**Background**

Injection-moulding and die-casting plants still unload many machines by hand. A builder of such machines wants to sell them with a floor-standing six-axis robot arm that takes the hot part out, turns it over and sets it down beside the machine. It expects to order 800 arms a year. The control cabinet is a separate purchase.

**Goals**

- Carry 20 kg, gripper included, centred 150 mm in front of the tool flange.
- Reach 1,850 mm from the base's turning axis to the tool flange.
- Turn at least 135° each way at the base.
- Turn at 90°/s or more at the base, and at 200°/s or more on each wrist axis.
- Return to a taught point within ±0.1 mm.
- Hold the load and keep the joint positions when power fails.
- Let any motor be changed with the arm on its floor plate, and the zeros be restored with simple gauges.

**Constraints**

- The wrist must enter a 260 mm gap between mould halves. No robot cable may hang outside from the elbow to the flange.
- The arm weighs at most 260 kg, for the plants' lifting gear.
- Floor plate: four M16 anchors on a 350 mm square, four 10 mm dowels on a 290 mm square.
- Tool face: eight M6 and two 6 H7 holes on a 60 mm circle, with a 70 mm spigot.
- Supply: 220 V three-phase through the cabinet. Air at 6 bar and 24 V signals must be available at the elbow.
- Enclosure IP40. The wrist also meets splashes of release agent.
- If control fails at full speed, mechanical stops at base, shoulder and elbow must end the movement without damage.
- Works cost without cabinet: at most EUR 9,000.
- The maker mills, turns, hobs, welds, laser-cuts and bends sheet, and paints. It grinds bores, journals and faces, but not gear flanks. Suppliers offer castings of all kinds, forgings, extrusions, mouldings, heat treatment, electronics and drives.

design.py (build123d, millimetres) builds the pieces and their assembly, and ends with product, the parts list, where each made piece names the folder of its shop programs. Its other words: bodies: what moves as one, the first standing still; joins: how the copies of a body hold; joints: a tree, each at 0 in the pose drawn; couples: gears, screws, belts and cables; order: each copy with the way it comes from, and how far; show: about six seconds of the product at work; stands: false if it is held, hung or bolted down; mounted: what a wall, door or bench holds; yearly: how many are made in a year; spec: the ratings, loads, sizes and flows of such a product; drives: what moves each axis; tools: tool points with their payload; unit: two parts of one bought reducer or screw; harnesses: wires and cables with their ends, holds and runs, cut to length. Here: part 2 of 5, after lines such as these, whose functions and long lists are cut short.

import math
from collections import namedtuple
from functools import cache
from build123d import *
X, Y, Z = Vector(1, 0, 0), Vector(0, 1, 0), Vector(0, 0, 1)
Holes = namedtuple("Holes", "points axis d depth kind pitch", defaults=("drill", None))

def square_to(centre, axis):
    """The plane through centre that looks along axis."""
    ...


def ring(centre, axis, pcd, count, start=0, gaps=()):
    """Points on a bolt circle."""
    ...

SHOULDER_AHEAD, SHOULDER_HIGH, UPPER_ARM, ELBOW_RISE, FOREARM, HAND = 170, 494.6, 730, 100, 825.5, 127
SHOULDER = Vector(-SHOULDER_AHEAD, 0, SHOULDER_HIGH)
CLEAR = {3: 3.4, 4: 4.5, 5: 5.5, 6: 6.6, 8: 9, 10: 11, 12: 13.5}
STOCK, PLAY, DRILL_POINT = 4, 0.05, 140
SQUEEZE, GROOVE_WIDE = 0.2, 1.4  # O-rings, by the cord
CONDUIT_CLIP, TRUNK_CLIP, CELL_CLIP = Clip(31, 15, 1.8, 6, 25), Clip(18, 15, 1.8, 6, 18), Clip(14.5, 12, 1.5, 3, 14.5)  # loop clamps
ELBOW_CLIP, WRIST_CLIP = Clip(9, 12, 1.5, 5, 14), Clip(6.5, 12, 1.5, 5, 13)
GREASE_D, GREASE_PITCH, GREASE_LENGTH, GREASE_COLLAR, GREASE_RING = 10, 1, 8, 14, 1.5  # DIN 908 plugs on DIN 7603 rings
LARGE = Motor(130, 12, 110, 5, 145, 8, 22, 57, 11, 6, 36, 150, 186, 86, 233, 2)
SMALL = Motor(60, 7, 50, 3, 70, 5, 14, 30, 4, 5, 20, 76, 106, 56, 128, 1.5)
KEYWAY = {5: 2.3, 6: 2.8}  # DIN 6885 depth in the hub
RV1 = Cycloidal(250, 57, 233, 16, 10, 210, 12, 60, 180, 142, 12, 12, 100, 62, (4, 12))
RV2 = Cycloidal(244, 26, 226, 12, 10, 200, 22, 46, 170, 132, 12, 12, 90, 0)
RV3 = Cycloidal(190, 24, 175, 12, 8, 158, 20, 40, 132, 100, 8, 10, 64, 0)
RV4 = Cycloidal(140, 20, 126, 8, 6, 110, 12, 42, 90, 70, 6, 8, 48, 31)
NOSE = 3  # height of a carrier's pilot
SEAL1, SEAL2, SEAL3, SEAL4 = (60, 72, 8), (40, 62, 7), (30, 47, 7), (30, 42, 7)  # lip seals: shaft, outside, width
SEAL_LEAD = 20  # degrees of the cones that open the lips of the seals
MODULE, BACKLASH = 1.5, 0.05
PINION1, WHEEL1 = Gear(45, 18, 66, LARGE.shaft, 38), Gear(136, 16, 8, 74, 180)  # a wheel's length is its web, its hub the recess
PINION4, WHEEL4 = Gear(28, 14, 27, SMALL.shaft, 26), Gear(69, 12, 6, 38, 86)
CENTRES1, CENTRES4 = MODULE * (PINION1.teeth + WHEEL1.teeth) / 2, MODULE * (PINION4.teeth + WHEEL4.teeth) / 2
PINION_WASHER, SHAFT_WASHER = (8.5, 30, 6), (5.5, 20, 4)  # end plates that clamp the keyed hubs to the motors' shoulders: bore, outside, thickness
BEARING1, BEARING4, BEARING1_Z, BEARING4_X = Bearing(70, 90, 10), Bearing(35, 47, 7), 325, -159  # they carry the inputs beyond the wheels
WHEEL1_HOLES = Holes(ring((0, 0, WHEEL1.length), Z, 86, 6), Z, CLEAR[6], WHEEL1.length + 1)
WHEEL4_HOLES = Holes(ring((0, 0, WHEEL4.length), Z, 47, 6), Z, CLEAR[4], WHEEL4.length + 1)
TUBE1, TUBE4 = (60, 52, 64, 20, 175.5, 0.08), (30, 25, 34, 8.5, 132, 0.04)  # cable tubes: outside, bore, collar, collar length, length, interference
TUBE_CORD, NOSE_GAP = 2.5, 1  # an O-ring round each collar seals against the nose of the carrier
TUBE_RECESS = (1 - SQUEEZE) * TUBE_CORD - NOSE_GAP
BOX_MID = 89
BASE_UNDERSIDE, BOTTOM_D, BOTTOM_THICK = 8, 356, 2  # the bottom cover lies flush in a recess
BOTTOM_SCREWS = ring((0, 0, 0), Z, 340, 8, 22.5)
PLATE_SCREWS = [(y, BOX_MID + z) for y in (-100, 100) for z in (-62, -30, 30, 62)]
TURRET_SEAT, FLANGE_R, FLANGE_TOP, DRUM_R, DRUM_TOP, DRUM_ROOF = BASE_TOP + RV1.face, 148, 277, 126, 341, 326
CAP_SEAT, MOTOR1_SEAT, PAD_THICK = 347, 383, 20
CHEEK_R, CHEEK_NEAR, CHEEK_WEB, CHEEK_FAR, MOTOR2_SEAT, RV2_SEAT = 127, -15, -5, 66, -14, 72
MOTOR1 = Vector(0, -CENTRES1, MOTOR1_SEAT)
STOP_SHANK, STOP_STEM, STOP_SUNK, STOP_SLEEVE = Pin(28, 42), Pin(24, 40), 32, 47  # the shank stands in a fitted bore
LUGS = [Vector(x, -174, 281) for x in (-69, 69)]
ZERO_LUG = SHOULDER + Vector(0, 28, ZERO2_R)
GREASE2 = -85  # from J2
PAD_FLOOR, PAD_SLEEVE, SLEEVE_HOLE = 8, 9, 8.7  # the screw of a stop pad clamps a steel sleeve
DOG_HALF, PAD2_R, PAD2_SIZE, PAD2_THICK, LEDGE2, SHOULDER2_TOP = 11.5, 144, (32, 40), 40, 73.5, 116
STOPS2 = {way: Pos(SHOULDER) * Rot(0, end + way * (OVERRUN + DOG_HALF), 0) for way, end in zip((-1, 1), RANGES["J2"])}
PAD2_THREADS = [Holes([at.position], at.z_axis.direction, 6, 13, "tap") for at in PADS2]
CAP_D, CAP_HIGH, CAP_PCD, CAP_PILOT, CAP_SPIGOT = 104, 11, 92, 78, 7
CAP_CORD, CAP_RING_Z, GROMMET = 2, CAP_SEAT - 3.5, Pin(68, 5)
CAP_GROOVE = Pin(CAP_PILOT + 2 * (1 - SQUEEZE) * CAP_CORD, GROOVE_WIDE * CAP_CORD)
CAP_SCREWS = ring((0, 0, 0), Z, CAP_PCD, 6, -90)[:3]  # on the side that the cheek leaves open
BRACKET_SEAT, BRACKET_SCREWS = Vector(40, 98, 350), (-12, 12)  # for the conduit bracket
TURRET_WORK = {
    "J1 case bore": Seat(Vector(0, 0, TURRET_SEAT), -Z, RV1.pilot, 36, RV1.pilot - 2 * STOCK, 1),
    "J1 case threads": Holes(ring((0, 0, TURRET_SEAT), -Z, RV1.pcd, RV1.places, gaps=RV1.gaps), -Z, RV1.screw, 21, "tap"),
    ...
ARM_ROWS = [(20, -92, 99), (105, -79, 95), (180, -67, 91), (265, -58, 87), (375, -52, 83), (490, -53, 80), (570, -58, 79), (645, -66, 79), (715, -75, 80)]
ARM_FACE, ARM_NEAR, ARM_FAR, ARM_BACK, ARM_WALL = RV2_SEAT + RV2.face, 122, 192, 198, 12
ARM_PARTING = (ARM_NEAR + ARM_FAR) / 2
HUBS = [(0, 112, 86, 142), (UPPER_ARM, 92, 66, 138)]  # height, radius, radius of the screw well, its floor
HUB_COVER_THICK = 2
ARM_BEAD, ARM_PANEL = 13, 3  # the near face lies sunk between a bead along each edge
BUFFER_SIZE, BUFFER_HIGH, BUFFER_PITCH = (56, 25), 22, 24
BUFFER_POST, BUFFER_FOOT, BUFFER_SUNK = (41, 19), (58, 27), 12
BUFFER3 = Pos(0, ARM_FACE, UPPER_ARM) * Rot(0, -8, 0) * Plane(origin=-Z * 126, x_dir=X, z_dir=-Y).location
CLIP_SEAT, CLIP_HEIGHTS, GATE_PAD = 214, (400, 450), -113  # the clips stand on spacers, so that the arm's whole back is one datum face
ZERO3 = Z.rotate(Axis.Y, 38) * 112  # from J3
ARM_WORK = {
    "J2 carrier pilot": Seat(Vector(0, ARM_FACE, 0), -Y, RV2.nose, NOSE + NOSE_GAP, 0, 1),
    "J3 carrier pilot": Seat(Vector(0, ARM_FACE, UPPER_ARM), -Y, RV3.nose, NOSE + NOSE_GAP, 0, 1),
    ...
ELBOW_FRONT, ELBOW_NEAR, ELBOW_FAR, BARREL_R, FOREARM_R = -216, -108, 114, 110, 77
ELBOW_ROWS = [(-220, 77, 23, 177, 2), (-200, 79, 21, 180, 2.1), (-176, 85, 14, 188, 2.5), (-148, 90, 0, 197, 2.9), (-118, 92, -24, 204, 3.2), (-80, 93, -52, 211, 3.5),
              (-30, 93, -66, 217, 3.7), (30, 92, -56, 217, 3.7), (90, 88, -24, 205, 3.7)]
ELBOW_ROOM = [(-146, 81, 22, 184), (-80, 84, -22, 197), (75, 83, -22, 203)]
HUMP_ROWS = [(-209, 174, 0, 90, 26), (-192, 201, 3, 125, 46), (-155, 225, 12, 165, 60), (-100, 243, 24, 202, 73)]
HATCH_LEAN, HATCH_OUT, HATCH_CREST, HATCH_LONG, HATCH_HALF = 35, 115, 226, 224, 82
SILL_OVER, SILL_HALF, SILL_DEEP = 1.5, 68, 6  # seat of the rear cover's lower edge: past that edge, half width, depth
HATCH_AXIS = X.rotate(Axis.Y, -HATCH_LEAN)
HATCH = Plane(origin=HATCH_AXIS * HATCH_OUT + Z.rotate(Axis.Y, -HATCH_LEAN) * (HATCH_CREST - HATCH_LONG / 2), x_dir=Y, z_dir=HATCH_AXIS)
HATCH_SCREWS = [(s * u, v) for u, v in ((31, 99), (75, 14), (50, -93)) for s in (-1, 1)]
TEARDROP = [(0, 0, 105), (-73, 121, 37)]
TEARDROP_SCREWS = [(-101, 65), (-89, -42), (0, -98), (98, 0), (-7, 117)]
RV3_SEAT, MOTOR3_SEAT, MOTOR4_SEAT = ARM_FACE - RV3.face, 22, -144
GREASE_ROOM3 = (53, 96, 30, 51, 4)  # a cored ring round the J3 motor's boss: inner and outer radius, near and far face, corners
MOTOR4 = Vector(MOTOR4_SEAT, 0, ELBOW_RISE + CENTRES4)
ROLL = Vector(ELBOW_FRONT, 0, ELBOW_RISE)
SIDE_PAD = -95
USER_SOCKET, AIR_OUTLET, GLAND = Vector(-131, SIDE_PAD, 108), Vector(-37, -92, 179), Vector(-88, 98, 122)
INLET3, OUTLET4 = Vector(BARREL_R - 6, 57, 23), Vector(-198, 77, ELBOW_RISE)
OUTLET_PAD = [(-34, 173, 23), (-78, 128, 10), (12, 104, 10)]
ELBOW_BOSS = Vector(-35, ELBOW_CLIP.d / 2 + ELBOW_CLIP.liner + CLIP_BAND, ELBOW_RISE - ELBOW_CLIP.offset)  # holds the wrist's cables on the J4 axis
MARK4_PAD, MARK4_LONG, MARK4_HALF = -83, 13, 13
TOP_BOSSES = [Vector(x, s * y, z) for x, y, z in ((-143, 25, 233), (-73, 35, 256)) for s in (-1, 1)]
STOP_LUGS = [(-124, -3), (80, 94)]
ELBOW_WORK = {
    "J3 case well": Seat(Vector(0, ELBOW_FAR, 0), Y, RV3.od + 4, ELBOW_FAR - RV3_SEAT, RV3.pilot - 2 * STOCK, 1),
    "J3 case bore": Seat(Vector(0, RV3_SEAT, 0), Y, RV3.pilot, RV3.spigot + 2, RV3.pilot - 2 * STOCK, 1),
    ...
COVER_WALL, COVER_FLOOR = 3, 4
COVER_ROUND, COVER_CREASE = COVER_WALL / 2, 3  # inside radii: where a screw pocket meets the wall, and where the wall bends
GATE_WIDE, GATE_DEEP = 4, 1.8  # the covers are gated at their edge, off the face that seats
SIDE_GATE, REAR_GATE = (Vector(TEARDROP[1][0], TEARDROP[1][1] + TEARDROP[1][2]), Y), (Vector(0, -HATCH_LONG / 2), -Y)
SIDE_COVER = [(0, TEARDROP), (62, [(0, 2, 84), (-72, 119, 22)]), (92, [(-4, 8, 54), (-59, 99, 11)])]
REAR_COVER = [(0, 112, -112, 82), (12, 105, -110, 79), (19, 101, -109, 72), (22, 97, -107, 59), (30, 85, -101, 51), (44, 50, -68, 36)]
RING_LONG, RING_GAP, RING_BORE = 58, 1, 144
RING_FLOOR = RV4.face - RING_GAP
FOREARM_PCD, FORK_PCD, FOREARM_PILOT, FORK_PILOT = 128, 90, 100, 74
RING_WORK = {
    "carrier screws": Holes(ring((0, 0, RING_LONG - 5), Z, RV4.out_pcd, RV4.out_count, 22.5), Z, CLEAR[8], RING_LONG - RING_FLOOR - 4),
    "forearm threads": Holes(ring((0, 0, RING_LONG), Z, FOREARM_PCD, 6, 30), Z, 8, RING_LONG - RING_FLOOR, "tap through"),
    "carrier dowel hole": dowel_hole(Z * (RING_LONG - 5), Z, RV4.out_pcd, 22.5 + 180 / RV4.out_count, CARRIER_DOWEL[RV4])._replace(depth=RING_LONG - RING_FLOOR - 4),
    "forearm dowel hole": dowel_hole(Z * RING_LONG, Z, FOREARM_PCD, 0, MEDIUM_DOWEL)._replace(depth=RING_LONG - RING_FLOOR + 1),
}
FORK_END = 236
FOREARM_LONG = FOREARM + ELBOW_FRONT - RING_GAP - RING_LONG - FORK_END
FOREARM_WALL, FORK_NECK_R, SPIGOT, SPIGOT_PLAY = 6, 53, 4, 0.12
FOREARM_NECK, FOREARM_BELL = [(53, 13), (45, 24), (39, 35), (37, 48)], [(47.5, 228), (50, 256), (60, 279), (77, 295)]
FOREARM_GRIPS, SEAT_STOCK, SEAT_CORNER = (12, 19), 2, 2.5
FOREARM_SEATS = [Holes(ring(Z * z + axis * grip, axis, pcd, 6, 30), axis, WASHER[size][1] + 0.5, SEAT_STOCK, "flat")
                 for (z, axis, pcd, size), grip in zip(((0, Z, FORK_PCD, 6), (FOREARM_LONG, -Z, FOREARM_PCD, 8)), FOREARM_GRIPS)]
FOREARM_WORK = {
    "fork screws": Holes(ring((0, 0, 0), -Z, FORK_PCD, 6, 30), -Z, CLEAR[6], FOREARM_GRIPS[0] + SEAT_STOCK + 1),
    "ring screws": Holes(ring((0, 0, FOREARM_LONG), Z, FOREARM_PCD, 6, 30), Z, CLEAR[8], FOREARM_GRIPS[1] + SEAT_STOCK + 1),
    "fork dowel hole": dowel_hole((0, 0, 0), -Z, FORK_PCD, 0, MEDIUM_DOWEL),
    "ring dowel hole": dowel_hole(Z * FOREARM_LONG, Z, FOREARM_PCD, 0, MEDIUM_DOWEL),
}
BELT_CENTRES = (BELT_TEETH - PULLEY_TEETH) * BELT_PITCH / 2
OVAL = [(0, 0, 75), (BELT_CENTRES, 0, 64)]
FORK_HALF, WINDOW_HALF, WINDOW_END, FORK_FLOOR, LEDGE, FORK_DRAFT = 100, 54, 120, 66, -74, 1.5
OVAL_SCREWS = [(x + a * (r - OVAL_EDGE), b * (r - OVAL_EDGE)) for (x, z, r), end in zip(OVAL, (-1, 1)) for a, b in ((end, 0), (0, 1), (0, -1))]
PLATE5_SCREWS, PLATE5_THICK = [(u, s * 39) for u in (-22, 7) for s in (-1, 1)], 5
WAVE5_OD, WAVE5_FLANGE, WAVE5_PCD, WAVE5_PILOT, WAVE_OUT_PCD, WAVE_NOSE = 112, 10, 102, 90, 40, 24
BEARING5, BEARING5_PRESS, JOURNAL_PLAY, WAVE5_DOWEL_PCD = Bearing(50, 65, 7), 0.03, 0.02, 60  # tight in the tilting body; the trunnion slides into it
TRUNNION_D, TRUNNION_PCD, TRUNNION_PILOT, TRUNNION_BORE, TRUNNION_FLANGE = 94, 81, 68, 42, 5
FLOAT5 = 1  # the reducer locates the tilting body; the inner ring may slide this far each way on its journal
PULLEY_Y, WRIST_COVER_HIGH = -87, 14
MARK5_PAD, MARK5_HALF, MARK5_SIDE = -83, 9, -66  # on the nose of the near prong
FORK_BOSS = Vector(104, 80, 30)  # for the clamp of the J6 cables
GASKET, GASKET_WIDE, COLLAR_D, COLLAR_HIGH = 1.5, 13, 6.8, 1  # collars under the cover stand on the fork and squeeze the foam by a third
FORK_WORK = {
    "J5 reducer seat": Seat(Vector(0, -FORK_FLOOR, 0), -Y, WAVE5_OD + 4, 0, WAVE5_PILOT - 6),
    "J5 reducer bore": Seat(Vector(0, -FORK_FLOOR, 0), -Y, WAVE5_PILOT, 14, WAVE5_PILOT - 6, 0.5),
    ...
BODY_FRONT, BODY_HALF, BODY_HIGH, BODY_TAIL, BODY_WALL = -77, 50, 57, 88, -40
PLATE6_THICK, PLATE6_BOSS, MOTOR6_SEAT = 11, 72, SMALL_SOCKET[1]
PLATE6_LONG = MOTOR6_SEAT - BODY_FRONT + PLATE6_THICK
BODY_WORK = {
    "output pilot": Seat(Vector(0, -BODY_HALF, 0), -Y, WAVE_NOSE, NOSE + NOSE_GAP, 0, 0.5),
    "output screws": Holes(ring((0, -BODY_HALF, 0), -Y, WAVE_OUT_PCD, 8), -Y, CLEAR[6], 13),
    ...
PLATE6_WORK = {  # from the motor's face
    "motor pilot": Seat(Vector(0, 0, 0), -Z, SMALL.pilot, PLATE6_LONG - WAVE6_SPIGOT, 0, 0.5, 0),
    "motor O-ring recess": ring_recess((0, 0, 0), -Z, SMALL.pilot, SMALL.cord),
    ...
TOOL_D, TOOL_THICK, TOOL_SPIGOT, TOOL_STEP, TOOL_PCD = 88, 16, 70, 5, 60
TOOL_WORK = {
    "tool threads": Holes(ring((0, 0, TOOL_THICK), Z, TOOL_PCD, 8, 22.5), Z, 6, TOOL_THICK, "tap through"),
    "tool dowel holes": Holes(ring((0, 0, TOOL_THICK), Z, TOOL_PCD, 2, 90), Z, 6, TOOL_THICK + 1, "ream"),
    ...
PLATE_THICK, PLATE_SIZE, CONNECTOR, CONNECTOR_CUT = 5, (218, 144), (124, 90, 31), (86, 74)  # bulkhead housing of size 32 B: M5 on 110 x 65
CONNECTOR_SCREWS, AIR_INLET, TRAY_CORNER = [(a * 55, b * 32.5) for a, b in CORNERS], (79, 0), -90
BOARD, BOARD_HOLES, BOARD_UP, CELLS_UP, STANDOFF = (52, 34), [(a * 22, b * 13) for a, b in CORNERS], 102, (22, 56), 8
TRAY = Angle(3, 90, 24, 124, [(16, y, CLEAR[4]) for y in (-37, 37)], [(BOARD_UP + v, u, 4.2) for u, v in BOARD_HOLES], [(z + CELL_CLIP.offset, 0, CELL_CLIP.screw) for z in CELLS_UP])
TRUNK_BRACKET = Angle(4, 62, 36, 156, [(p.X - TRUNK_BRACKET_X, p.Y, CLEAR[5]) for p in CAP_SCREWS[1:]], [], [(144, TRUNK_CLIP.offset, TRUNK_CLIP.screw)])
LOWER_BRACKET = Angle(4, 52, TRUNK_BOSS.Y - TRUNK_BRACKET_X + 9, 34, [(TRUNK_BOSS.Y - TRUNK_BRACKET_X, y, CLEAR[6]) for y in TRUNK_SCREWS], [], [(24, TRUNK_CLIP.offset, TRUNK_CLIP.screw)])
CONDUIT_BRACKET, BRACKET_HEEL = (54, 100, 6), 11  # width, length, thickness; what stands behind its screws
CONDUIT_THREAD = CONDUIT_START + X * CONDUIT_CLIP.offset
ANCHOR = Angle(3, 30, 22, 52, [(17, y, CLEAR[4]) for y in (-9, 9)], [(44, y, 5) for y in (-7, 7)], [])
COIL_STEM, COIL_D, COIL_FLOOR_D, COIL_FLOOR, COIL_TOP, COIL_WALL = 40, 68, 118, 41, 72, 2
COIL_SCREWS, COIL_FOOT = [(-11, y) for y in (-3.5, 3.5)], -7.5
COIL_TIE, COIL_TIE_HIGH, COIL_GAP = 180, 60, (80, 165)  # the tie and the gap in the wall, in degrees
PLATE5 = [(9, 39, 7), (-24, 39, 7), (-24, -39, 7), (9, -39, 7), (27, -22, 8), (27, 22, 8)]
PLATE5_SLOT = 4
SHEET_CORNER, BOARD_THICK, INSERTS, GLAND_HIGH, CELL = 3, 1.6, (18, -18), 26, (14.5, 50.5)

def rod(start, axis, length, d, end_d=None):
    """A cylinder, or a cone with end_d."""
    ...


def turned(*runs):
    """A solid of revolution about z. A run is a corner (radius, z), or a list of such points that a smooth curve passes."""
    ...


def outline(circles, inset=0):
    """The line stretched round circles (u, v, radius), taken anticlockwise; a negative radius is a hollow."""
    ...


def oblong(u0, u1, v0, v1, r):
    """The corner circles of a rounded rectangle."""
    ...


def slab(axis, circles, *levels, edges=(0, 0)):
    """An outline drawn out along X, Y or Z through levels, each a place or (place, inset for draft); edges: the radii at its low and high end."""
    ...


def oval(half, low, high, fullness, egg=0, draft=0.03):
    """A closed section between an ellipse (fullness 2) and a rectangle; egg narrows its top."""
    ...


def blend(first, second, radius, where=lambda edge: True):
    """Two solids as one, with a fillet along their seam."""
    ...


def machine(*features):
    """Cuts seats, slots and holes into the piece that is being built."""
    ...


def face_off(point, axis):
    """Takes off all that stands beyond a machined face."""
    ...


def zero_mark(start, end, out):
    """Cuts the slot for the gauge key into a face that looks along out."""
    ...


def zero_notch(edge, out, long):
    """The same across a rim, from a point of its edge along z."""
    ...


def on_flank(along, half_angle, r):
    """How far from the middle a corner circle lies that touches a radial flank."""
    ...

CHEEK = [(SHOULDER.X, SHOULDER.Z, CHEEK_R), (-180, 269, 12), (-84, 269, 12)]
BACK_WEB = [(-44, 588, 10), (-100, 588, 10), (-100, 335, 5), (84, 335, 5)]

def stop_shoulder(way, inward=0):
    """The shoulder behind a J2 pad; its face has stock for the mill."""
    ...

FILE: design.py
@cache
def turret_skin():
    x, z, half = SHOULDER.X, SHOULDER.Z, LARGE.frame / 2 + 2
    drum = turned((0, TURRET_SEAT - STOCK), (FLANGE_R, TURRET_SEAT - STOCK), [(FLANGE_R, FLANGE_TOP - 7), (FLANGE_R - 1.8, FLANGE_TOP - 2.8), (FLANGE_R - 6, FLANGE_TOP - 1)],
                  [(DRUM_R + 4, FLANGE_TOP), (DRUM_R + 1.2, FLANGE_TOP + 1.3), (DRUM_R, FLANGE_TOP + 4)], [(DRUM_R, DRUM_TOP - 4), (DRUM_R - 1.2, DRUM_TOP - 1.2), (DRUM_R - 4, DRUM_TOP)], (0, DRUM_TOP))
    with BuildPart() as skin:
        add(slab(Y, CHEEK, (CHEEK_NEAR, 0.4), 0, (CHEEK_FAR, 1.6), edges=(2.5, 3)))
        add(slab(Y, [(x, z, CHEEK_R - 7), (-170, 286, 7), (-85, 286, 7)], CHEEK_NEAR - 1, (CHEEK_WEB, 0.6), edges=(0, 3)), mode=Mode.SUBTRACT)  # sunk web inside the rim
        add(slab(Y, oblong(x - half, x + half, z - half, z + half, 7), (MOTOR2_SEAT - STOCK, 0.5), 0))  # J2 motor pad
        add(slab(Y, [(x + GREASE2, z, 15), (x - 50, z, 15)], (MOTOR2_SEAT - 3, 0.5), 0))  # grease boss
        add(rod(SHOULDER + Y * 60, Y, RV2_SEAT + STOCK - 60, RV2.od + 3, RV2.od + 2))
        add([at * slab(Y, stop_shoulder(way), (60, -1.1), SHOULDER2_TOP, edges=(0, 2)) for way, at in STOPS2.items()])
        add(STOPS2[1] * slab(Y, stop_shoulder(1, 24), (30, 0.6), 58, edges=(2, 0)))  # ties the rear shoulder to the cheek
        add(slab(Y, BACK_WEB, 54, (CHEEK_FAR + 1, 0.4)))
        add(slab(Y, [(-44, 588, 10.5), (-100, 588, 10.5), (-70, 500, 10), (-25, 550, 9)], 28, (60, 0.6), edges=(3, 0)))  # lug for the lifting eye
        add(slab(Y, [(x + 7, z + 148, 4), (x - 7, z + 148, 4), (x - 16, z + 120, 4), (x + 16, z + 120, 4)], ZERO_LUG.Y, (CHEEK_FAR - 0.5, 0.8)))
        add(Rot(0, 0, 180) * drum)
        add(slab(X, [(-4, 424, 4), (-66, 338, 4), (-4, 338, 4)], -98, -88, edges=(3, 3)))  # rib
        add(slab(Z, [(0, -CENTRES1, 46), (0, -106, 46)], 272, MOTOR1_SEAT - 10, edges=(8, 0)))  # pinion housing
        add(slab(Z, oblong(-half, half, -CENTRES1 - half, -CENTRES1 + half, 7), MOTOR1_SEAT - PAD_THICK, MOTOR1_SEAT + STOCK))
        for p in LUGS:
            add(slab(Y, oblong(p.X - 10, p.X + 10, p.Z - 10, p.Z + 10, 4), (p.Y, 0.8), (-90, -0.8)))
        add(rod((0, 0, DRUM_TOP - 2), Z, CAP_SEAT + 5 - DRUM_TOP, CAP_D + 2, CAP_D))
        add(slab(Z, oblong(17, 63, 56, 109, 8), DRUM_TOP - 2, (BRACKET_SEAT.Z + 3, 1)))  # bracket pad
    return skin.part


@cache
def turret_room():
    r = RV1.pilot / 2 - STOCK
    with BuildPart() as room:
        add(turned((0, 250), (r, 250), (r, 288), (r + 7, 294), [(r + 7, DRUM_ROOF - 4), (r + 5.8, DRUM_ROOF - 1.2), (r + 3, DRUM_ROOF)], (35, DRUM_ROOF), (35, CAP_SEAT + 8), (0, CAP_SEAT + 8)))
        add(rod((0, -CENTRES1, 286), Z, 106, 76))
        r = RV2.pilot / 2 - STOCK
        add(square_to(SHOULDER, Y).location * turned((0, -22), (25, -22), (25, 15), [(r - 4, 15), (r - 1.2, 16.2), (r, 19)], (r, RV2_SEAT + 8), (0, RV2_SEAT + 8)))
    return room.part


def make_turret():
    with BuildPart() as turret:
        add(turret_skin())
        add(turret_room(), mode=Mode.SUBTRACT)
        face_off((0, 0, TURRET_SEAT), -Z)
        add(rod(MOTOR1, Z, 10, 200), mode=Mode.SUBTRACT)
        add(rod(SHOULDER + Y * MOTOR2_SEAT, -Y, 10, 216), mode=Mode.SUBTRACT)
        add(rod(SHOULDER + Y * RV2_SEAT, Y, 10, RV2.od + 6), mode=Mode.SUBTRACT)
        add([at * Pos(way * (PAD2_THICK - 10), 0, PAD2_R) * slab(Y, oblong(-10, 10, -30, 30, 1), LEDGE2, SHOULDER2_TOP + 1) for way, at in STOPS2.items()], mode=Mode.SUBTRACT)
        add([Pos(BRACKET_SEAT) * slab(Z, oblong(-26, 40, -13, 27, 8), 0, 10), rod((0, 0, CAP_SEAT), Z, 5, CAP_D + 3)], mode=Mode.SUBTRACT)
        add(rod(Z * (CAP_RING_Z - CAP_GROOVE.length / 2), Z, CAP_GROOVE.length, CAP_GROOVE.d), mode=Mode.SUBTRACT)
        machine(*TURRET_WORK.values(), *PAD2_THREADS)
    return turret.part


def arm_beam(rows, nears, far, r):
    """The beam between the hubs: a rounded section that stands out a little along the parting line."""
    sections = []
    for (z, front, rear), near in zip(rows, nears):
        circles = [(rear - r - 0.7, far - r, r), (front + r + 0.7, far - r, r), (front + r, ARM_PARTING, r), (front + r + 0.7, near + r, r), (rear - r - 0.7, near + r, r), (rear - r, ARM_PARTING, r)]
        sections.append(Pos(0, 0, z) * outline(circles))
    return Solid.make_loft(sections)


def arm_panel():
    levels = ((ARM_BEAD, ARM_NEAR - 1), (ARM_BEAD + 5, ARM_NEAR + ARM_PANEL))
    return Solid.make_loft([Wire.make_polygon([*((front + inset, y, z) for inset, y in levels), *((rear - inset, y, z) for inset, y in levels[::-1])]) for z, front, rear in ARM_ROWS])


def buffer_outline(long, wide):
    """The end circles of a buffer's piece."""
    return [(u * (long - wide) / 2, 0, wide / 2) for u in (-1, 1)]


@cache
def arm_skin():
    with BuildPart() as skin:
        add(arm_beam(ARM_ROWS, [ARM_NEAR] * len(ARM_ROWS), ARM_FAR, 17))
        add(arm_panel(), mode=Mode.SUBTRACT)
        for z, r, well, floor in HUBS:
            low, high = ARM_FACE - STOCK, ARM_BACK + STOCK
            add(square_to(Z * z, Y).location * Rot(0, 0, -90 if z else 90) * turned((0, low), (r - 8, low), (r - 1, ARM_NEAR - 1), (r, ARM_PARTING), (r - 1, ARM_FAR + 2), (r - 9, high), (0, high)))
        dog = [(side * on_flank(z, DOG_HALF, 5), z, 5) for side, z in ((1, 152), (-1, 152), (-1, 134), (1, 134))]
        add(slab(Y, dog, (RV2_SEAT + 3, 0.5), (ARM_FACE, -0.5), (ARM_NEAR + ARM_PANEL + 1, -6.5), edges=(2, 0)))  # J2 stop dog
        add(slab(Y, [(k * ZERO3.X, UPPER_ARM + k * ZERO3.Z, r) for k, r in ((1, 11), (0.72, 15))], (ARM_NEAR, 0.8), ARM_PARTING))  # J3 zero lug
        add(BUFFER3 * slab(Z, buffer_outline(*BUFFER_FOOT), (ARM_FACE - ARM_NEAR - ARM_PANEL - 1, -7), (3, -3)))  # seat of the J3 stop
        add(slab(Y, oblong(-21, 21, GATE_PAD - 3, GATE_PAD + 12, 2), (ARM_PARTING - 20, 0.6), ARM_PARTING))
        for z in CLIP_HEIGHTS:
            add(slab(Y, [(0, z, 13), (CONDUIT_CLIP.offset, z, 13)], (ARM_FAR - 2, -2), ARM_BACK + STOCK))
    return skin.part


@cache
def arm_room():
    rows = [(70, -36, 36), *[(z, front + ARM_WALL, rear - ARM_WALL) for z, front, rear in ARM_ROWS[2:7]], (UPPER_ARM - 52, -30, 30)]
    with BuildPart() as room:
        add(arm_beam(rows, [HUBS[0][3] + 5] + [ARM_NEAR + 18] * (len(rows) - 1), ARM_FAR - ARM_WALL, 8))  # its floor rises over the seat of the top J2 screw
        add(BUFFER3 * slab(Z, buffer_outline(*BUFFER_POST), (-BUFFER_SUNK - 18, -2), (-BUFFER_SUNK - 7, -10)), mode=Mode.SUBTRACT)  # boss for the threads of the J3 stop
        for z, r, well, floor in HUBS:
            add(square_to(Z * z, Y).location * turned((0, ARM_BACK + STOCK), (13, ARM_BACK + STOCK), (16, floor + 7), (20, floor + 3),  # boss of the grease outlet
                                                      [(well - 5, floor + 3), (well - 2.2, floor + 4.2), (well - 1, floor + 7)], (well, ARM_BACK + 8), (0, ARM_BACK + 8)))
    return room.part


def make_upper_arm():
    with BuildPart() as arm:
        add(arm_skin())
        add(arm_room(), mode=Mode.SUBTRACT)
        add([*(rod((0, ARM_FACE, z), -Y, 10, 2 * r + 10) for z, r, well, floor in HUBS), rod(BUFFER3.position, -Y, 10, 70)], mode=Mode.SUBTRACT)
        add(BUFFER3 * slab(Z, buffer_outline(*BUFFER_FOOT), -BUFFER_SUNK, 1), mode=Mode.SUBTRACT)
        face_off((0, 0, GATE_PAD), -Z)
        face_off((0, ARM_BACK, 0), Y)
        machine(*ARM_WORK.values())
    return arm.part


def beyond_hatch(depth):
    return rod(HATCH.origin - HATCH_AXIS * depth, HATCH_AXIS, 200, 700)


def elbow_body():
    return Solid.make_loft([Plane.YZ.offset(x).location * oval(*section) for x, *section in ELBOW_ROWS]).cut(beyond_hatch(3)).solid()


def hatch_outline(top, bottom, half, **more):
    return oval(half, bottom, top, 2.7, 0.12, **more)


def elbow_hump(wall=0):
    sections = [Pos(x, 0, z) * Rot(0, -lean, 0) * Plane.YZ.location * hatch_outline(-wall, wall - long, half - wall) for x, z, lean, long, half in HUMP_ROWS]
    rim = hatch_outline(HATCH_LONG / 2 - wall, wall - HATCH_LONG / 2, HATCH_HALF - wall)
    return Solid.make_loft([*sections, HATCH.offset(STOCK + bool(wall)).location * rim])


@cache
def elbow_skin():
    with BuildPart() as skin:
        add(blend(elbow_body(), elbow_hump(), 8, lambda edge: edge.center().Z > 150 and HATCH.to_local_coords(edge.center()).Z < -6))
        add(slab(Y, TEARDROP, ELBOW_NEAR - STOCK, (-10, -2.5)))
        add(square_to((0, 0, 0), Y).location * Rot(0, 0, -120) * turned((0, -90), (BARREL_R - 6, -90), (BARREL_R + 1, 0), (BARREL_R - 1.2, ELBOW_FAR + STOCK), (0, ELBOW_FAR + STOCK)))
        add(HATCH.offset(STOCK).location * Solid.extrude(Face(hatch_outline(0, -HATCH_LONG / 2 - SILL_OVER, SILL_HALF)), -Z * (STOCK + SILL_DEEP)))  # sill
        add(slab(Y, [(-100, 125, 5), (-159, 122, 5), (-154, 92, 5), (-100, 58, 5)], SIDE_PAD - 2, (-70, -4)))  # socket pad
        add(slab(Y, OUTLET_PAD, AIR_OUTLET.Y - 1.5, (-66, -4), edges=(2, 0)))
        add(rod(GLAND + Y * 3, -Y, 25, 47, 50))
        add([rod(p, -Z, 36, 20, 24) for p in TOP_BOSSES])
        add(slab(Z, [(-198, 0, 11), (-175, 0, 11)], (170, -1), 204, edges=(0, 2)))  # grease boss
        add(slab(Y, oblong(ELBOW_FRONT - 2, -197, ELBOW_RISE - MARK4_HALF, ELBOW_RISE + MARK4_HALF, 4), MARK4_PAD, (-70, -1)))  # zero mark's pad
        for x, z in STOP_LUGS:
            add(slab(Y, [(x, z, 16), (0.8 * x, 0.8 * z, 16)], 92, (ELBOW_FAR + 2, 0.6)))
    return skin.part


@cache
def elbow_room():
    """The dry room for motors and cables."""
    with BuildPart() as room:
        add(Solid.make_loft([Plane.YZ.offset(x).location * outline(oblong(-half, half, low, high, 49)) for x, half, low, high in ELBOW_ROOM], ruled=True))
        add(beyond_hatch(15), mode=Mode.SUBTRACT)
        add(slab(Y, TEARDROP, (ELBOW_NEAR - 10, 14), (MOTOR3_SEAT + 5, 14)))
        add(elbow_hump(13))
        add([HATCH.location * slab(Z, [(u, v, 7), (1.25 * u, 1.25 * v, 9)], -21, 8) for u, v in HATCH_SCREWS], mode=Mode.SUBTRACT)  # bosses for the cover's screws
        add(rod((0, MOTOR3_SEAT - 3, 0), Y, 120, 2 * BARREL_R - 12), mode=Mode.SUBTRACT)
        add(rod(ELBOW_BOSS, Y, 14, 17, 19), mode=Mode.SUBTRACT)
        add(rod((MOTOR4_SEAT + 3, 0, ELBOW_RISE), -X, 120, 400), mode=Mode.SUBTRACT)
    return room.part


@cache
def elbow_gear_rooms():
    r, well = RV3.pilot / 2 - STOCK, RV3.od / 2 - 2
    inner, outer, near, far, corner = GREASE_ROOM3
    with BuildPart() as rooms:
        with BuildSketch(Plane.YZ):
            with Locations(((near + far) / 2, (inner + outer) / 2)):
                RectangleRounded(far - near, outer - inner, corner)
        revolve(axis=Axis.Y)
        add(rod(INLET3, -X, 45, 2 * GREASE_D), mode=Mode.SUBTRACT)  # boss round the grease inlet
        add(square_to((0, 0, 0), Y).location * turned((0, 10), (19, 10), (19, 44), [(r - 4, 44), (r - 1.2, 45.2), (r, 48)], (r, RV3_SEAT + STOCK), (well, RV3_SEAT + STOCK), (well, ELBOW_FAR + 8), (0, ELBOW_FAR + 8)))
        add(rod(ROLL - X * 8, X, 42, RV4.pilot - 2 * STOCK))
        add(slab(X, [(0, ELBOW_RISE, 57), (0, MOTOR4.Z, 26)], -185, BEARING4_X, edges=(6, 0)))
        add([rod((-160, 0, ELBOW_RISE), X, 25, 36), rod((-160, 0, MOTOR4.Z), X, 25, 42), rod((-184, 0, MOTOR4.Z), -X, 4, 20, 16)])
    return rooms.part


def make_elbow_housing():
    with BuildPart() as elbow:
        add(elbow_skin())
        add(elbow_room(), mode=Mode.SUBTRACT)
        add(elbow_gear_rooms(), mode=Mode.SUBTRACT)
        face_off((0, ELBOW_NEAR, 0), -Y)
        face_off((0, ELBOW_FAR, 0), Y)
        face_off(ROLL, -X)
        add(HATCH.location * slab(Z, oblong(-90, 90, -130, 130, 10), 0, 10), mode=Mode.SUBTRACT)
        machine(*ELBOW_WORK.values())
        zero_mark(*((ELBOW_FRONT + x, MARK4_PAD, ELBOW_RISE) for x in (-2, MARK4_LONG)), -Y)
    return elbow.part


@cache
def forearm_skin():
    low, high = -STOCK, FOREARM_LONG + STOCK
    with BuildPart() as skin:
        add(turned((0, low - SPIGOT), (FORK_PILOT / 2 + 3, low - SPIGOT), (FORK_PILOT / 2 + 3, low), (FORK_NECK_R, low + 1), FOREARM_NECK, FOREARM_BELL,
                   (FOREARM_R, high - 1), (FOREARM_PILOT / 2 + 3, high), (FOREARM_PILOT / 2 + 3, high + SPIGOT), (0, high + SPIGOT)))
        add(slab(Y, oblong(-7, 7, FOREARM_LONG - 14, FOREARM_LONG - 5, 3), (FOREARM_R - 2, -2), FOREARM_R + 3, edges=(0, 1)))  # marks the top
    return skin.part


@cache
def forearm_room():
    (r0, z0), (r1, z1) = FOREARM_NECK[-1], FOREARM_BELL[0]
    return turned((0, -12), (33, -12), (33, 0), (31, 12), (r0 - FOREARM_WALL, z0), (r1 - FOREARM_WALL, z1), (45, FOREARM_LONG - 15), (45, FOREARM_LONG + 12), (0, FOREARM_LONG + 12))


@cache
def forearm_pockets():
    """Cast pockets for the heads of the flange screws: those at the fork, those at the ring."""
    small = slab(Z, [(FORK_PCD / 2, 0, 7.5), (FORK_PCD / 2 + 14, 0, 8)], FOREARM_GRIPS[0] + SEAT_STOCK, 50)
    large = slab(Z, [(FOREARM_PCD / 2, 0, 9.5), (FOREARM_PCD / 2 + 1, 0, 9.5)], 255, FOREARM_LONG - FOREARM_GRIPS[1] - SEAT_STOCK)
    return [[Rot(0, 0, 30 + 60 * k) * pocket for k in range(6)] for pocket in (small, large)]


def washer_seat(flat):
    """The room that the ball mill sweeps over a seat on its way in along x."""
    high = 2 * SEAT_CORNER
    with BuildPart() as room:
        with BuildSketch(Plane.YZ), Locations((0, SEAT_CORNER)):
            SlotCenterToCenter(flat, high)
        extrude(amount=flat + high)
        with BuildSketch(Plane.YZ), Locations((0, SEAT_CORNER)):
            SlotCenterToCenter(flat, high)
            split(bisect_by=Plane.YZ)
        revolve(axis=Axis.Z, revolution_arc=180)
    return room.part


def make_forearm():
    with BuildPart() as forearm:
        add(forearm_skin())
        add(forearm_room(), mode=Mode.SUBTRACT)
        for pockets in forearm_pockets():
            add(pockets, mode=Mode.SUBTRACT)
        for z, axis, d in ((0, -Z, FORK_PILOT), (FOREARM_LONG, Z, FOREARM_PILOT)):  # flange faces and spigots
            r = (d - SPIGOT_PLAY) / 2
            add(square_to(Z * z, axis).location * turned((0, SPIGOT), (r - 0.5, SPIGOT), (r, SPIGOT - 0.5), (r, 0), (90, 0), (90, 20), (0, 20)), mode=Mode.SUBTRACT)
        machine(*FOREARM_WORK.values())
        add([Plane(origin=p, x_dir=(p.X, p.Y), z_dir=seats.axis).location * washer_seat(seats.d) for seats in FOREARM_SEATS for p in seats.points], mode=Mode.SUBTRACT)
    return forearm.part


@cache
def fork_skin():
    reach = FORK_HALF + STOCK
    with BuildPart() as skin:
        extrude(Plane.XZ.offset(-reach).location * Face(outline(OVAL, -(reach + FORK_HALF) * math.tan(math.radians(FORK_DRAFT)))), 2 * reach, taper=FORK_DRAFT)
        add(blend(skin.solid(), rod((BELT_CENTRES, 0, 0), X, FORK_END + STOCK - BELT_CENTRES, 2 * FORK_NECK_R), 5), mode=Mode.REPLACE)
        split(bisect_by=Plane.XZ)
        mirror(about=Plane.XZ)
        add(slab(Y, oblong(MARK5_PAD, -70, -MARK5_HALF, MARK5_HALF, 3), (MARK5_SIDE, 0.3), -WINDOW_HALF))  # zero mark's pad
    return skin.part


@cache
def fork_window():
    return slab(Z, oblong(-120, WINDOW_END, -WINDOW_HALF, WINDOW_HALF, 8), -100, 100)


@cache
def fork_room():
    floor, out, rim = FORK_FLOOR + 3, FORK_HALF + 8, 11
    with BuildPart() as room:
        add(slab(Y, OVAL, (-out, rim), (-floor, rim), edges=(0, 3)))
        add(slab(Y, OVAL, (floor, rim), (out, rim), edges=(3, 0)))
        add(slab(Y, oblong(WINDOW_END + 2, 240, -70, 70, 5), LEDGE - 3, -60), mode=Mode.SUBTRACT)  # ledge for the motor plate
        add(slab(Y, [(FORK_BOSS.X, FORK_BOSS.Z + up, 9) for up in (0, WRIST_CLIP.offset)], (60, -1), FORK_BOSS.Y), mode=Mode.SUBTRACT)  # boss for the cable clip
        add(slab(Y, [(BELT_CENTRES + 18, 0, 34), (WINDOW_END + 13, 28, 6), (WINDOW_END + 13, -28, 6)], -90, 90))  # tunnel for the J5 motor
        add(slab(Y, oblong(WINDOW_END + 20, BELT_CENTRES + 35, -33, 33, 6), -90, 90))
        add(slab(Y, [(BELT_CENTRES + 8, -12, 42), (BELT_CENTRES + 8, 12, 42), (WINDOW_END + 18, 46, 10), (WINDOW_END + 18, -46, 10)], -58, 58, edges=(6, 6)))
        add(slab(X, [(-16, 0, 17), (16, 0, 17)], 200, FORK_END + 8))  # cable way
        add([rod((0, -80, 0), Y, 30, WAVE5_PILOT - 6), rod((0, 80, 0), -Y, 30, TRUNNION_PILOT - 6)])
    return room.part


def make_wrist_fork():
    with BuildPart() as fork:
        add(fork_skin())
        add(fork_window(), mode=Mode.SUBTRACT)
        add(fork_room(), mode=Mode.SUBTRACT)
        face_off((0, -FORK_HALF, 0), -Y)
        face_off((0, FORK_HALF, 0), Y)
        face_off((FORK_END, 0, 0), X)
        machine(*FORK_WORK.values())
        zero_mark(*((MARK5_PAD, y, 0) for y in (MARK5_SIDE - 2, 2 - WINDOW_HALF)), -X)
    return fork.part


@cache
def body_skin():
    front = BODY_FRONT - 20
    side = [(BODY_TAIL - 18, 24, 18), (5, BODY_HIGH - 40, 40), (front, BODY_HIGH - 8, 8), (front, 8 - BODY_HIGH, 8), (5, 40 - BODY_HIGH, 40), (BODY_TAIL - 18, -24, 18)]
    with BuildPart() as skin:
        add(slab(Y, side, 2 - BODY_HALF, (0, -1), BODY_HALF - 2, edges=(5, 5)))
        face_off((BODY_FRONT - 3, 0, 0), -X)
        add([rod(way * (BODY_HALF - 4), way, 7, 82, 78) for way in (Y, -Y)])
    return skin.part


@cache
def body_room():
    with BuildPart() as room:
        add(slab(Y, [(BODY_TAIL - 18, 23, 11), (5, 20, 24), (BODY_FRONT - 10, 30, 10), (BODY_FRONT - 10, -30, 10), (5, -20, 24), (BODY_TAIL - 18, -23, 11)], BODY_WALL + 2, -BODY_WALL, edges=(5, 5)))
        add(rod((0, 30, 0), Y, 28, 54))
    return room.part

def make_tilting_body():
    with BuildPart() as body:
        add(body_skin())
        add(body_room(), mode=Mode.SUBTRACT)
        face_off((BODY_FRONT, 0, 0), -X)
        face_off((0, -BODY_HALF, 0), -Y)
        face_off((0, BODY_HALF, 0), Y)
        machine(*BODY_WORK.values())
    return body.part


# ---------------------------------------------------------------- moulded covers, rim on z = 0
def creased(form, radius, heights):
    """A lofted form, rounded along its sections at these heights."""
    return form.fillet(radius, [edge for edge in form.edges() if any(abs((edge @ 0).Z - z) + abs((edge @ 0.5).Z - z) < 0.01 for z in heights)])


def gate_land(point, out):
    """A small upright flat on a leaning rim, on which the gate is trimmed flush."""
    half = GATE_WIDE / 2 + 1
    return Plane(origin=point, x_dir=out, z_dir=Z).location * slab(Z, oblong(-2, 0.1, -half, half, 0.5), 0, (GATE_DEEP + 0.2, 0.05))


def cover_forms(outside, inside, screws, middle, r, high, floor_round=COVER_ROUND):
    """The outer and inner form of a cover whose screws sit in pockets that open toward its edge."""
    pockets, bosses = [], []
    for u, v in screws:
        out = Vector(u, v) + (Vector(u, v) - middle(u, v)).normalized() * 20
        circles = [(u, v, r), (out.X, out.Y, r + 3)]
        pockets.append(slab(Z, circles, COVER_FLOOR, (high, -high / 30), edges=(floor_round, 0)))
        bosses.append(slab(Z, circles, (-2, -COVER_WALL + 0.4), (high, -COVER_WALL - high / 30)))
    room = inside.cut(*bosses).solid()
    return outside.cut(*pockets).solid(), room.fillet(COVER_ROUND, new_edges(inside, *bosses, combined=room))


def cover(forms, screws, size):
    with BuildPart() as shell:
        add(forms[0])
        add(forms[1], mode=Mode.SUBTRACT)
        add([rod((u, v, -2), Z, COVER_FLOOR + 3, CLEAR[size]) for u, v in screws], mode=Mode.SUBTRACT)
    return shell.part


@cache
def side_cover_forms():
    (low, rim), (knee, waist), (top, crown) = SIDE_COVER
    outside = Solid.make_loft([Pos(0, 0, z) * outline(circles) for z, circles in SIDE_COVER], ruled=True)
    outside = outside.fillet(5, outside.edges().filter_by(Plane.XY).filter_by_position(Axis.Z, knee - 1, top + 1))
    rows = ((low - 1, rim, 2.8), (knee - 1.4, waist, 2.7), (top - COVER_WALL, crown, 1.4))
    inside = Solid.make_loft([Pos(0, 0, z) * outline(circles, inset) for z, circles, inset in rows], ruled=True)
    inside = creased(inside, COVER_CREASE, [z for z, *section in rows[1:]])
    return cover_forms(outside.fuse(gate_land(*SIDE_GATE)), inside, TEARDROP_SCREWS, lambda u, v: Vector(-45, 70) if v > 50 else Vector(), 7.5, top)


@cache
def rear_cover_forms():
    wall, heights = COVER_WALL - 0.4, [z - drop for (z, *section), drop in zip(REAR_COVER, (1, 0.8, 2, 2, 1.4, COVER_WALL))]
    outside = Solid.make_loft([Pos(0, 0, z) * hatch_outline(*section) for z, *section in REAR_COVER], ruled=True)
    inside = Solid.make_loft([Pos(0, 0, z) * hatch_outline(top - wall, bottom + wall, half - wall, draft=0) for z, (_, top, bottom, half) in zip(heights, REAR_COVER)], ruled=True)
    rim, knee, shoulder, hollow, brow, crown = heights
    inside = creased(inside, COVER_CREASE, (knee, shoulder, brow, crown))
    return cover_forms(outside.fuse(gate_land(*REAR_GATE)), inside, HATCH_SCREWS, lambda u, v: Vector(0, v / 2), 6.5, REAR_COVER[-1][0])


@cache
def wrist_cover_forms():
    outside = slab(Z, OVAL, 0, (2, 0.04), (WRIST_COVER_HIGH, 2), edges=(0, 8))
    inside = slab(Z, OVAL, (-1, COVER_WALL), (WRIST_COVER_HIGH - COVER_WALL, COVER_WALL + 1.6), edges=(0, 5))
    outside, inside = cover_forms(outside, inside, OVAL_SCREWS, lambda u, v: Vector(min(max(u, 0), BELT_CENTRES), 0), 4.2, WRIST_COVER_HIGH + 1, 0.5)
    return outside.fuse(*(rod((u, v, 0), -Z, COLLAR_HIGH, COLLAR_D) for u, v in OVAL_SCREWS)).solid(), inside


def make_elbow_side_cover():
    return cover(side_cover_forms(), TEARDROP_SCREWS, 5)


def make_elbow_rear_cover():
    return cover(rear_cover_forms(), HATCH_SCREWS, 5)


def make_wrist_cover():
    return cover(wrist_cover_forms(), OVAL_SCREWS, 4)


COIL_TIE_HOLES = Holes([X.rotate(Axis.Z, COIL_TIE) * COIL_D / 2 + Z * (COIL_TIE_HIGH + z) for z in (-5, 5)], X.rotate(Axis.Z, COIL_TIE), 4, COIL_WALL + 1)


def drum_form():
    """The drum as moulded."""
    stem, r, rim, w = COIL_STEM / 2, COIL_D / 2, COIL_FLOOR_D / 2, COIL_WALL
    top = COIL_FLOOR + w
    with BuildPart() as drum:
        add(turned(*chamfered([(0, 0), (stem - 0.4, 0, 0.5), (stem, COIL_FLOOR - 4), (stem + 4, COIL_FLOOR), (rim, COIL_FLOOR), (rim, top, 0.5), (r + 0.3, top), (r, COIL_TOP, 0.4),
                               (r - w + 0.4, COIL_TOP, 0.4), (r - w, top), (stem + 3.2, top), (stem - w, COIL_FLOOR - 3.2), (stem - w - 0.4, w), (0, w)])))
        add(rod((0, 0, 0), Z, w, COIL_STEM - 2 * w - 2) & slab(Z, oblong(COIL_FOOT, 30, -30, 30, 1), 0, w), mode=Mode.SUBTRACT)  # for the plugs
        gap = [(p.X, p.Y, 2) for p in (Vector(), *(X.rotate(Axis.Z, turn) * COIL_D for turn in COIL_GAP))]
        add(slab(Z, gap, (top + w, 1), (COIL_TOP + 1, 0.4)), mode=Mode.SUBTRACT)  # where the leads pass the wall
        with Locations(COIL_SCREWS):
            Hole(CLEAR[3] / 2)
    return drum.part


def make_cable_drum():
    with BuildPart() as drum:
        add(drum_form())
        machine(COIL_TIE_HOLES)
    return drum.part


# ---------------------------------------------------------------- turned and milled pieces
def gear_outline(teeth):
    """Involute teeth, 20 degrees; one tooth points along x."""
    pitch, angle = MODULE * teeth / 2, math.radians(20)
    base, root, tip = pitch * math.cos(angle), pitch - 1.25 * MODULE, pitch + MODULE
    involute = lambda a: math.tan(a) - a
    half = lambda r: (math.pi * MODULE / 2 - BACKLASH) / (2 * pitch) + involute(angle) - involute(math.acos(min(base / r, 1)))
    at = lambda r, t: Vector(r * math.cos(t), r * math.sin(t))
    flank, step, edges = (max(base, root), pitch, tip), math.tau / teeth, []
    for t in (k * step for k in range(teeth)):
        for side in (-1, 1):
            edges.append(Edge.make_three_point_arc(*(at(r, t + side * half(r)) for r in flank)))
            if base > root:
                edges.append(Edge.make_line(at(root, t + side * half(root)), at(base, t + side * half(base))))
        edges.append(Edge.make_three_point_arc(at(tip, t - half(tip)), at(tip, t), at(tip, t + half(tip))))
        edges.append(Edge.make_three_point_arc(at(root, t + half(root)), at(root, t + step / 2), at(root, t + step - half(root))))
    return Face(Wire(edges))


def chamfered(profile):
    """The corners (radius, z) of a turned section; a third number breaks that corner."""
    points = []
    for before, corner, after in zip(profile[-1:] + profile, profile, profile[1:] + profile[:1]):
        here = Vector(*corner[:2])
        points += [here + (Vector(*p[:2]) - here).normalized() * corner[2] for p in (before, after)] if corner[2:] else [here]
    return [(p.X, p.Y) for p in points]


def pinion_section(g):
    r, tip = g.bore / 2, MODULE * (g.teeth + 2) / 2
    return chamfered([(r, 0, 0.5), (tip, 0), (tip, g.width), (g.hub / 2, g.width, 1), (g.hub / 2, g.length, 0.5), (r, g.length, 0.5)])


def wheel_section(g):
    r, tip = g.bore / 2, MODULE * (g.teeth + 2) / 2
    return chamfered([(r, 0, 0.5), (tip, 0), (tip, g.width), (g.hub / 2, g.width, 0.5), (g.hub / 2, g.length, 1), (r, g.length)])


def pinion(g, key):
    with BuildPart() as gear:
        add(turned(*pinion_section(g)))
        extrude(gear_outline(g.teeth), g.length, dir=Z, mode=Mode.INTERSECT)
        Box(g.bore / 2 + KEYWAY[key], key, g.length, align=(Align.MIN, Align.CENTER, Align.MIN), mode=Mode.SUBTRACT)  # DIN 6885 keyway
    return gear.part


def wheel(g, holes):
    with BuildPart() as gear:
        add(turned(*wheel_section(g)))
        machine(holes)
        extrude(gear_outline(g.teeth), g.width, dir=Z, mode=Mode.INTERSECT)
    return gear.part


def make_j1_pinion():
    return pinion(PINION1, LARGE.key)


def make_j4_pinion():
    return pinion(PINION4, SMALL.key)


def make_j1_wheel():
    return wheel(WHEEL1, WHEEL1_HOLES)


def make_j4_wheel():
    return wheel(WHEEL4, WHEEL4_HOLES)


def round_piece(section, *features):
    with BuildPart() as piece:
        with BuildSketch(Plane.XZ):
            Polygon(*section, align=None)
        revolve(axis=Axis.Z)
        machine(*features)
    return piece.part


def tube_section(outside, bore, collar, collar_long, long, press):
    r, end = (collar + press) / 2, (outside + bore) / 4
    lead = round((outside / 2 - end) / math.tan(math.radians(SEAL_LEAD)), 1)
    return chamfered([(bore / 2, 0, 1), (r, 0, 0.5), (r, collar_long, 0.5), (outside / 2, collar_long), (outside / 2, long - lead), (end, long), (bore / 2, long, 0.6)])


def make_j1_cable_tube():
    return round_piece(tube_section(*TUBE1))


def make_j4_cable_tube():
    return round_piece(tube_section(*TUBE4))


CAP_R, CAP_WEB = (CAP_PILOT - PLAY) / 2, (SEAL1[2] + 1 - CAP_SPIGOT, CAP_HIGH - GROMMET.length)  # the lip seal lies under the web, the grommet on it
CAP_SECTION = chamfered([(SEAL1[1] / 2, -CAP_SPIGOT, 0.6), (CAP_R - 0.6, -CAP_SPIGOT), (CAP_R, 1.6 - CAP_SPIGOT), (CAP_R, 0), (CAP_D / 2, 0), (CAP_D / 2, CAP_HIGH, 1), (GROMMET.d / 2, CAP_HIGH, 0.5),
                         (GROMMET.d / 2, CAP_WEB[1]), (SEAL1[0] / 2 + 1, CAP_WEB[1]), (SEAL1[0] / 2 + 1, CAP_WEB[0]), (SEAL1[1] / 2, CAP_WEB[0])])
CAP_HOLES = Holes([p + Z * CAP_HIGH for p in CAP_SCREWS], Z, CLEAR[5], CAP_HIGH + 1)
STOP_LONG, STOP_R = STOP_SHANK.length + STOP_STEM.length, (STOP_SHANK.d - PLAY) / 2
STOP_PIN_SECTION = chamfered([(CLEAR[10] / 2, 0), (STOP_R, 0, 1), (STOP_R, STOP_SHANK.length, 0.5), (STOP_STEM.d / 2, STOP_SHANK.length), (STOP_STEM.d / 2, STOP_LONG, 1), (CLEAR[10] / 2, STOP_LONG)])
STOP_SLEEVE_SECTION = chamfered([(STOP_STEM.d / 2 - 0.6, 0, 0.8), (STOP_SLEEVE / 2, 0), (STOP_SLEEVE / 2 - 0.5, STOP_STEM.length, 1), (STOP_STEM.d / 2 - 0.2, STOP_STEM.length)])  # stretched onto the pin
RING_POCKET, RING_GROOVE_R = RING_FLOOR + NOSE + NOSE_GAP, TUBE4[2] / 2 + GROOVE_WIDE * TUBE_CORD
RING_SECTION = chamfered([(TUBE4[2] / 2, RING_POCKET + TUBE_RECESS), (RING_GROOVE_R, RING_POCKET + TUBE_RECESS), (RING_GROOVE_R, RING_POCKET),
                          (RV4.nose / 2, RING_POCKET), (RV4.nose / 2, RING_FLOOR, 0.5), (RING_BORE / 2, RING_FLOOR), (RING_BORE / 2, 0, 0.5),
                          (FOREARM_R, 0, 0.5), (FOREARM_R, RING_LONG, 0.5), (FOREARM_PILOT / 2, RING_LONG, 0.8), (FOREARM_PILOT / 2, RING_LONG - 5), (TUBE4[2] / 2, RING_LONG - 5, 0.5)])
RING_FLAT = 1.1 - FOREARM_R
TRUNNION_STEP, TRUNNION_END, JOURNAL_R = FORK_FLOOR - BODY_HALF - FLOAT5, FORK_FLOOR - BODY_HALF + BEARING5.width + FLOAT5, (BEARING5.bore - JOURNAL_PLAY) / 2
TRUNNION_SECTION = chamfered([(TRUNNION_BORE / 2, -TRUNNION_FLANGE, 2), (TRUNNION_D / 2, -TRUNNION_FLANGE, 0.5), (TRUNNION_D / 2, 0), ((TRUNNION_PILOT - PLAY) / 2, 0), ((TRUNNION_PILOT - PLAY) / 2, 11, 0.5),
                              (27, 11), (27, TRUNNION_STEP), (JOURNAL_R, TRUNNION_STEP), (JOURNAL_R, TRUNNION_END, 0.5), (TRUNNION_BORE / 2, TRUNNION_END, 1)])
TRUNNION_HOLES = Holes(ring((0, 0, -TRUNNION_FLANGE), -Z, TRUNNION_PCD, 4, 45), -Z, CLEAR[5], TRUNNION_FLANGE + 1)
JACKING_THREADS = Holes(ring((0, 0, -TRUNNION_FLANGE), -Z, TRUNNION_PCD, 2), -Z, 5, TRUNNION_FLANGE, "tap through")
TOOL_SECTION = chamfered([(10, NOSE + NOSE_GAP), (WAVE_NOSE / 2, NOSE + NOSE_GAP), (WAVE_NOSE / 2, 0, 0.5), (TOOL_D / 2, 0, 0.5), (TOOL_D / 2, TOOL_THICK - TOOL_STEP, 1), (TOOL_SPIGOT / 2, TOOL_THICK - TOOL_STEP),
                          (TOOL_SPIGOT / 2, TOOL_THICK, 0.5), (10, TOOL_THICK, 0.5)])


def make_seal_cap():
    return round_piece(CAP_SECTION, CAP_HOLES)


def end_plate_section(bore, outside, thick):
    return chamfered([(bore / 2, 0), (outside / 2, 0, 0.5), (outside / 2, thick, 0.5), (bore / 2, thick)])


def make_j1_pinion_washer():
    return round_piece(end_plate_section(*PINION_WASHER))


def make_shaft_washer():
    return round_piece(end_plate_section(*SHAFT_WASHER))


def make_stop_pin():
    return round_piece(STOP_PIN_SECTION)


def make_stop_sleeve():
    return round_piece(STOP_SLEEVE_SECTION)


def make_j4_ring():
    with BuildPart() as cup:
        add(round_piece(RING_SECTION, *RING_WORK.values()))
        add(slab(X, oblong(-20, 20, -10, MARK4_LONG + 4, 1), -FOREARM_R - 1, RING_FLAT), mode=Mode.SUBTRACT)
        zero_mark(*((RING_FLAT, 0, z) for z in (-2, MARK4_LONG)), -X)
    return cup.part


def make_trunnion():
    return round_piece(TRUNNION_SECTION, TRUNNION_HOLES, JACKING_THREADS)


def make_tool_flange():
    with BuildPart() as flange:
        add(round_piece(TOOL_SECTION, *TOOL_WORK.values()))
        zero_notch(-Y * TOOL_D / 2, -Y, TOOL_THICK)
    return flange.part


def make_j6_plate():
    with BuildPart() as plate:
        with BuildSketch(Plane.XY.offset(PLATE6_LONG)):
            RectangleRounded(2 * BODY_HALF, 2 * BODY_HIGH + 2, 6)
        extrude(amount=-PLATE6_THICK)
        with BuildSketch():
            RectangleRounded(PLATE6_BOSS, PLATE6_BOSS, 12)
        extrude(amount=PLATE6_LONG)
        machine(*PLATE6_WORK.values())
        zero_notch(-X * BODY_HALF, -X, PLATE6_LONG)
    return plate.part


BUFFER_HOLES = Holes([Vector(u * BUFFER_PITCH / 2, 0, BUFFER_HIGH) for u in (-1, 1)], Z, CLEAR[8], BUFFER_HIGH + BUFFER_SUNK + 1)


def make_buffer_block():
    with BuildPart() as block:
        with BuildSketch():
            SlotOverall(*(size - 2 * PLAY for size in BUFFER_FOOT))
        extrude(amount=-BUFFER_SUNK)
        with BuildSketch():
            SlotOverall(*BUFFER_POST)
        extrude(amount=BUFFER_HIGH)
        machine(BUFFER_HOLES)
    return block.part


def make_buffer():
    with BuildPart() as buffer:
        add(slab(Z, buffer_outline(*BUFFER_SIZE), 0, (BUFFER_HIGH, 0.4), edges=(0, 1.5)))
        with BuildSketch():
            SlotOverall(*BUFFER_POST)
        extrude(amount=BUFFER_HIGH, mode=Mode.SUBTRACT)
    return buffer.part


def make_stop_pad():
    u, v = (size / 2 for size in PAD2_SIZE)
    with BuildPart() as pad:
        add(slab(Z, oblong(-u, u, -v, v, 4), 0, (PAD2_THICK, 0.8), edges=(0, 2)))
        add(rod(Z * PAD_FLOOR, Z, PAD2_THICK, 13, 14.5), mode=Mode.SUBTRACT)
        Hole(SLEEVE_HOLE / 2)
    return pad.part


# ---------------------------------------------------------------- sheet pieces
def angle(a):
    """The foot lies on z = 0 along +x, the rise stands at x = 0; the inner radius is one thickness."""
    with BuildPart() as bracket:
        with BuildSketch(Plane.XZ) as section:
            Polygon((0, 0), (a.foot, 0), (a.foot, a.thick), (a.thick, a.thick), (a.thick, a.rise), (0, a.rise), align=None)
            fillet(section.vertices().sort_by_distance((a.thick, a.thick))[0], a.thick)
            fillet(section.vertices().sort_by_distance((0, 0))[0], 2 * a.thick)
        extrude(amount=a.width / 2, both=True)
        fillet(bracket.edges().filter_by(Axis.Z).group_by(Axis.X)[-1] + bracket.edges().filter_by(Axis.X).group_by(Axis.Z)[-1], SHEET_CORNER)
        add([rod((x, y, 0), Z, a.thick, d) for x, y, d in a.foot_holes], mode=Mode.SUBTRACT)
        add([rod((0, y, z), X, a.thick, d) for z, y, d in a.rise_holes + a.threads], mode=Mode.SUBTRACT)
    return bracket.part


def make_battery_tray():
    return angle(TRAY)


def make_trunk_bracket():
    return angle(TRUNK_BRACKET)


def make_lower_trunk_bracket():
    return angle(LOWER_BRACKET)


def make_conduit_bracket():
    wide, long, thick = CONDUIT_BRACKET
    with BuildPart() as bracket:
        with BuildSketch():
            with Locations((0, long / 2 - BRACKET_HEEL)):
                RectangleRounded(wide, long, SHEET_CORNER)
            with Locations([(x, 0) for x in BRACKET_SCREWS]):
                Circle(CLEAR[6] / 2, mode=Mode.SUBTRACT)
            with Locations(CONDUIT_THREAD):
                Circle(CONDUIT_CLIP.screw / 2, mode=Mode.SUBTRACT)
        extrude(amount=thick)
    return bracket.part


def make_cable_anchor():
    return angle(ANCHOR)


PLATE_THREADS = [*[(u, v, 5) for u, v in CONNECTOR_SCREWS], *[(TRAY_CORNER + x, y, 4) for x, y, d in TRAY.foot_holes], (*AIR_INLET, 16)]


def make_connector_plate():
    with BuildPart() as plate:
        with BuildSketch():
            RectangleRounded(*PLATE_SIZE, 6)
            RectangleRounded(*CONNECTOR_CUT, 3, mode=Mode.SUBTRACT)
            with Locations([(y, z - BOX_MID) for y, z in PLATE_SCREWS]):
                Circle(CLEAR[5] / 2, mode=Mode.SUBTRACT)
            for u, v, d in PLATE_THREADS:
                with Locations((u, v)):
                    Circle(d / 2, mode=Mode.SUBTRACT)
        extrude(amount=PLATE_THICK)
    return plate.part


def make_bottom_cover():
    with BuildPart() as disc:
        with BuildSketch():
            Circle(BOTTOM_D / 2)
            with Locations(BOTTOM_SCREWS):
                Circle(CLEAR[5] / 2, mode=Mode.SUBTRACT)
        extrude(amount=BOTTOM_THICK)
    return disc.part


def hub_cover(well):
    with BuildPart() as disc:
        with BuildSketch():
            Circle(well + 16)
            Circle(GREASE_COLLAR / 2 + 2, mode=Mode.SUBTRACT)
            with PolarLocations(well + 9, 4, 45):
                Circle(CLEAR[4] / 2, mode=Mode.SUBTRACT)
        extrude(amount=HUB_COVER_THICK)
    return disc.part


def make_shoulder_hub_cover():
    return hub_cover(HUBS[0][2])


def make_elbow_hub_cover():
    return hub_cover(HUBS[1][2])


def make_j5_motor_plate():
    with BuildPart() as plate:
        with BuildSketch():
            add(Face(outline(PLATE5)))
            Circle(SMALL.pilot / 2 + 0.2, mode=Mode.SUBTRACT)
            with PolarLocations(SMALL.pcd / 2, 4, 45):
                Circle(SMALL.screw / 2, mode=Mode.SUBTRACT)
            with Locations(PLATE5_SCREWS):  # slots that tension the belt
                SlotCenterToCenter(PLATE5_SLOT, CLEAR[4], mode=Mode.SUBTRACT)
        extrude(amount=PLATE5_THICK)
    return plate.part


def make_wrist_gasket():
    with BuildPart() as gasket:
        with BuildSketch():
            add(Face(outline(OVAL), [outline(OVAL, GASKET_WIDE)]))
            with Locations(OVAL_SCREWS):
                Circle(COLLAR_D / 2, mode=Mode.SUBTRACT)
        extrude(amount=GASKET)
    return gasket.part


def make_battery_board():
    with BuildPart() as board:
        with BuildSketch():
            Rectangle(*BOARD)
            with Locations(BOARD_HOLES):
                Circle(1.6, mode=Mode.SUBTRACT)
        extrude(amount=BOARD_THICK)
    return board.part


# ---------------------------------------------------------------- bought units
def tap(*threads):
    """Plain threads in a bought unit."""
    add([rod(p, -t.axis, t.depth, t.d) for t in threads for p in t.points], mode=Mode.SUBTRACT)


def key_solid(width, length):
    """DIN 6885 A: its underside lies on x = 0, its length along z."""
    return slab(X, [(0, s * (length - width) / 2, width / 2) for s in (-1, 1)], 0, width)
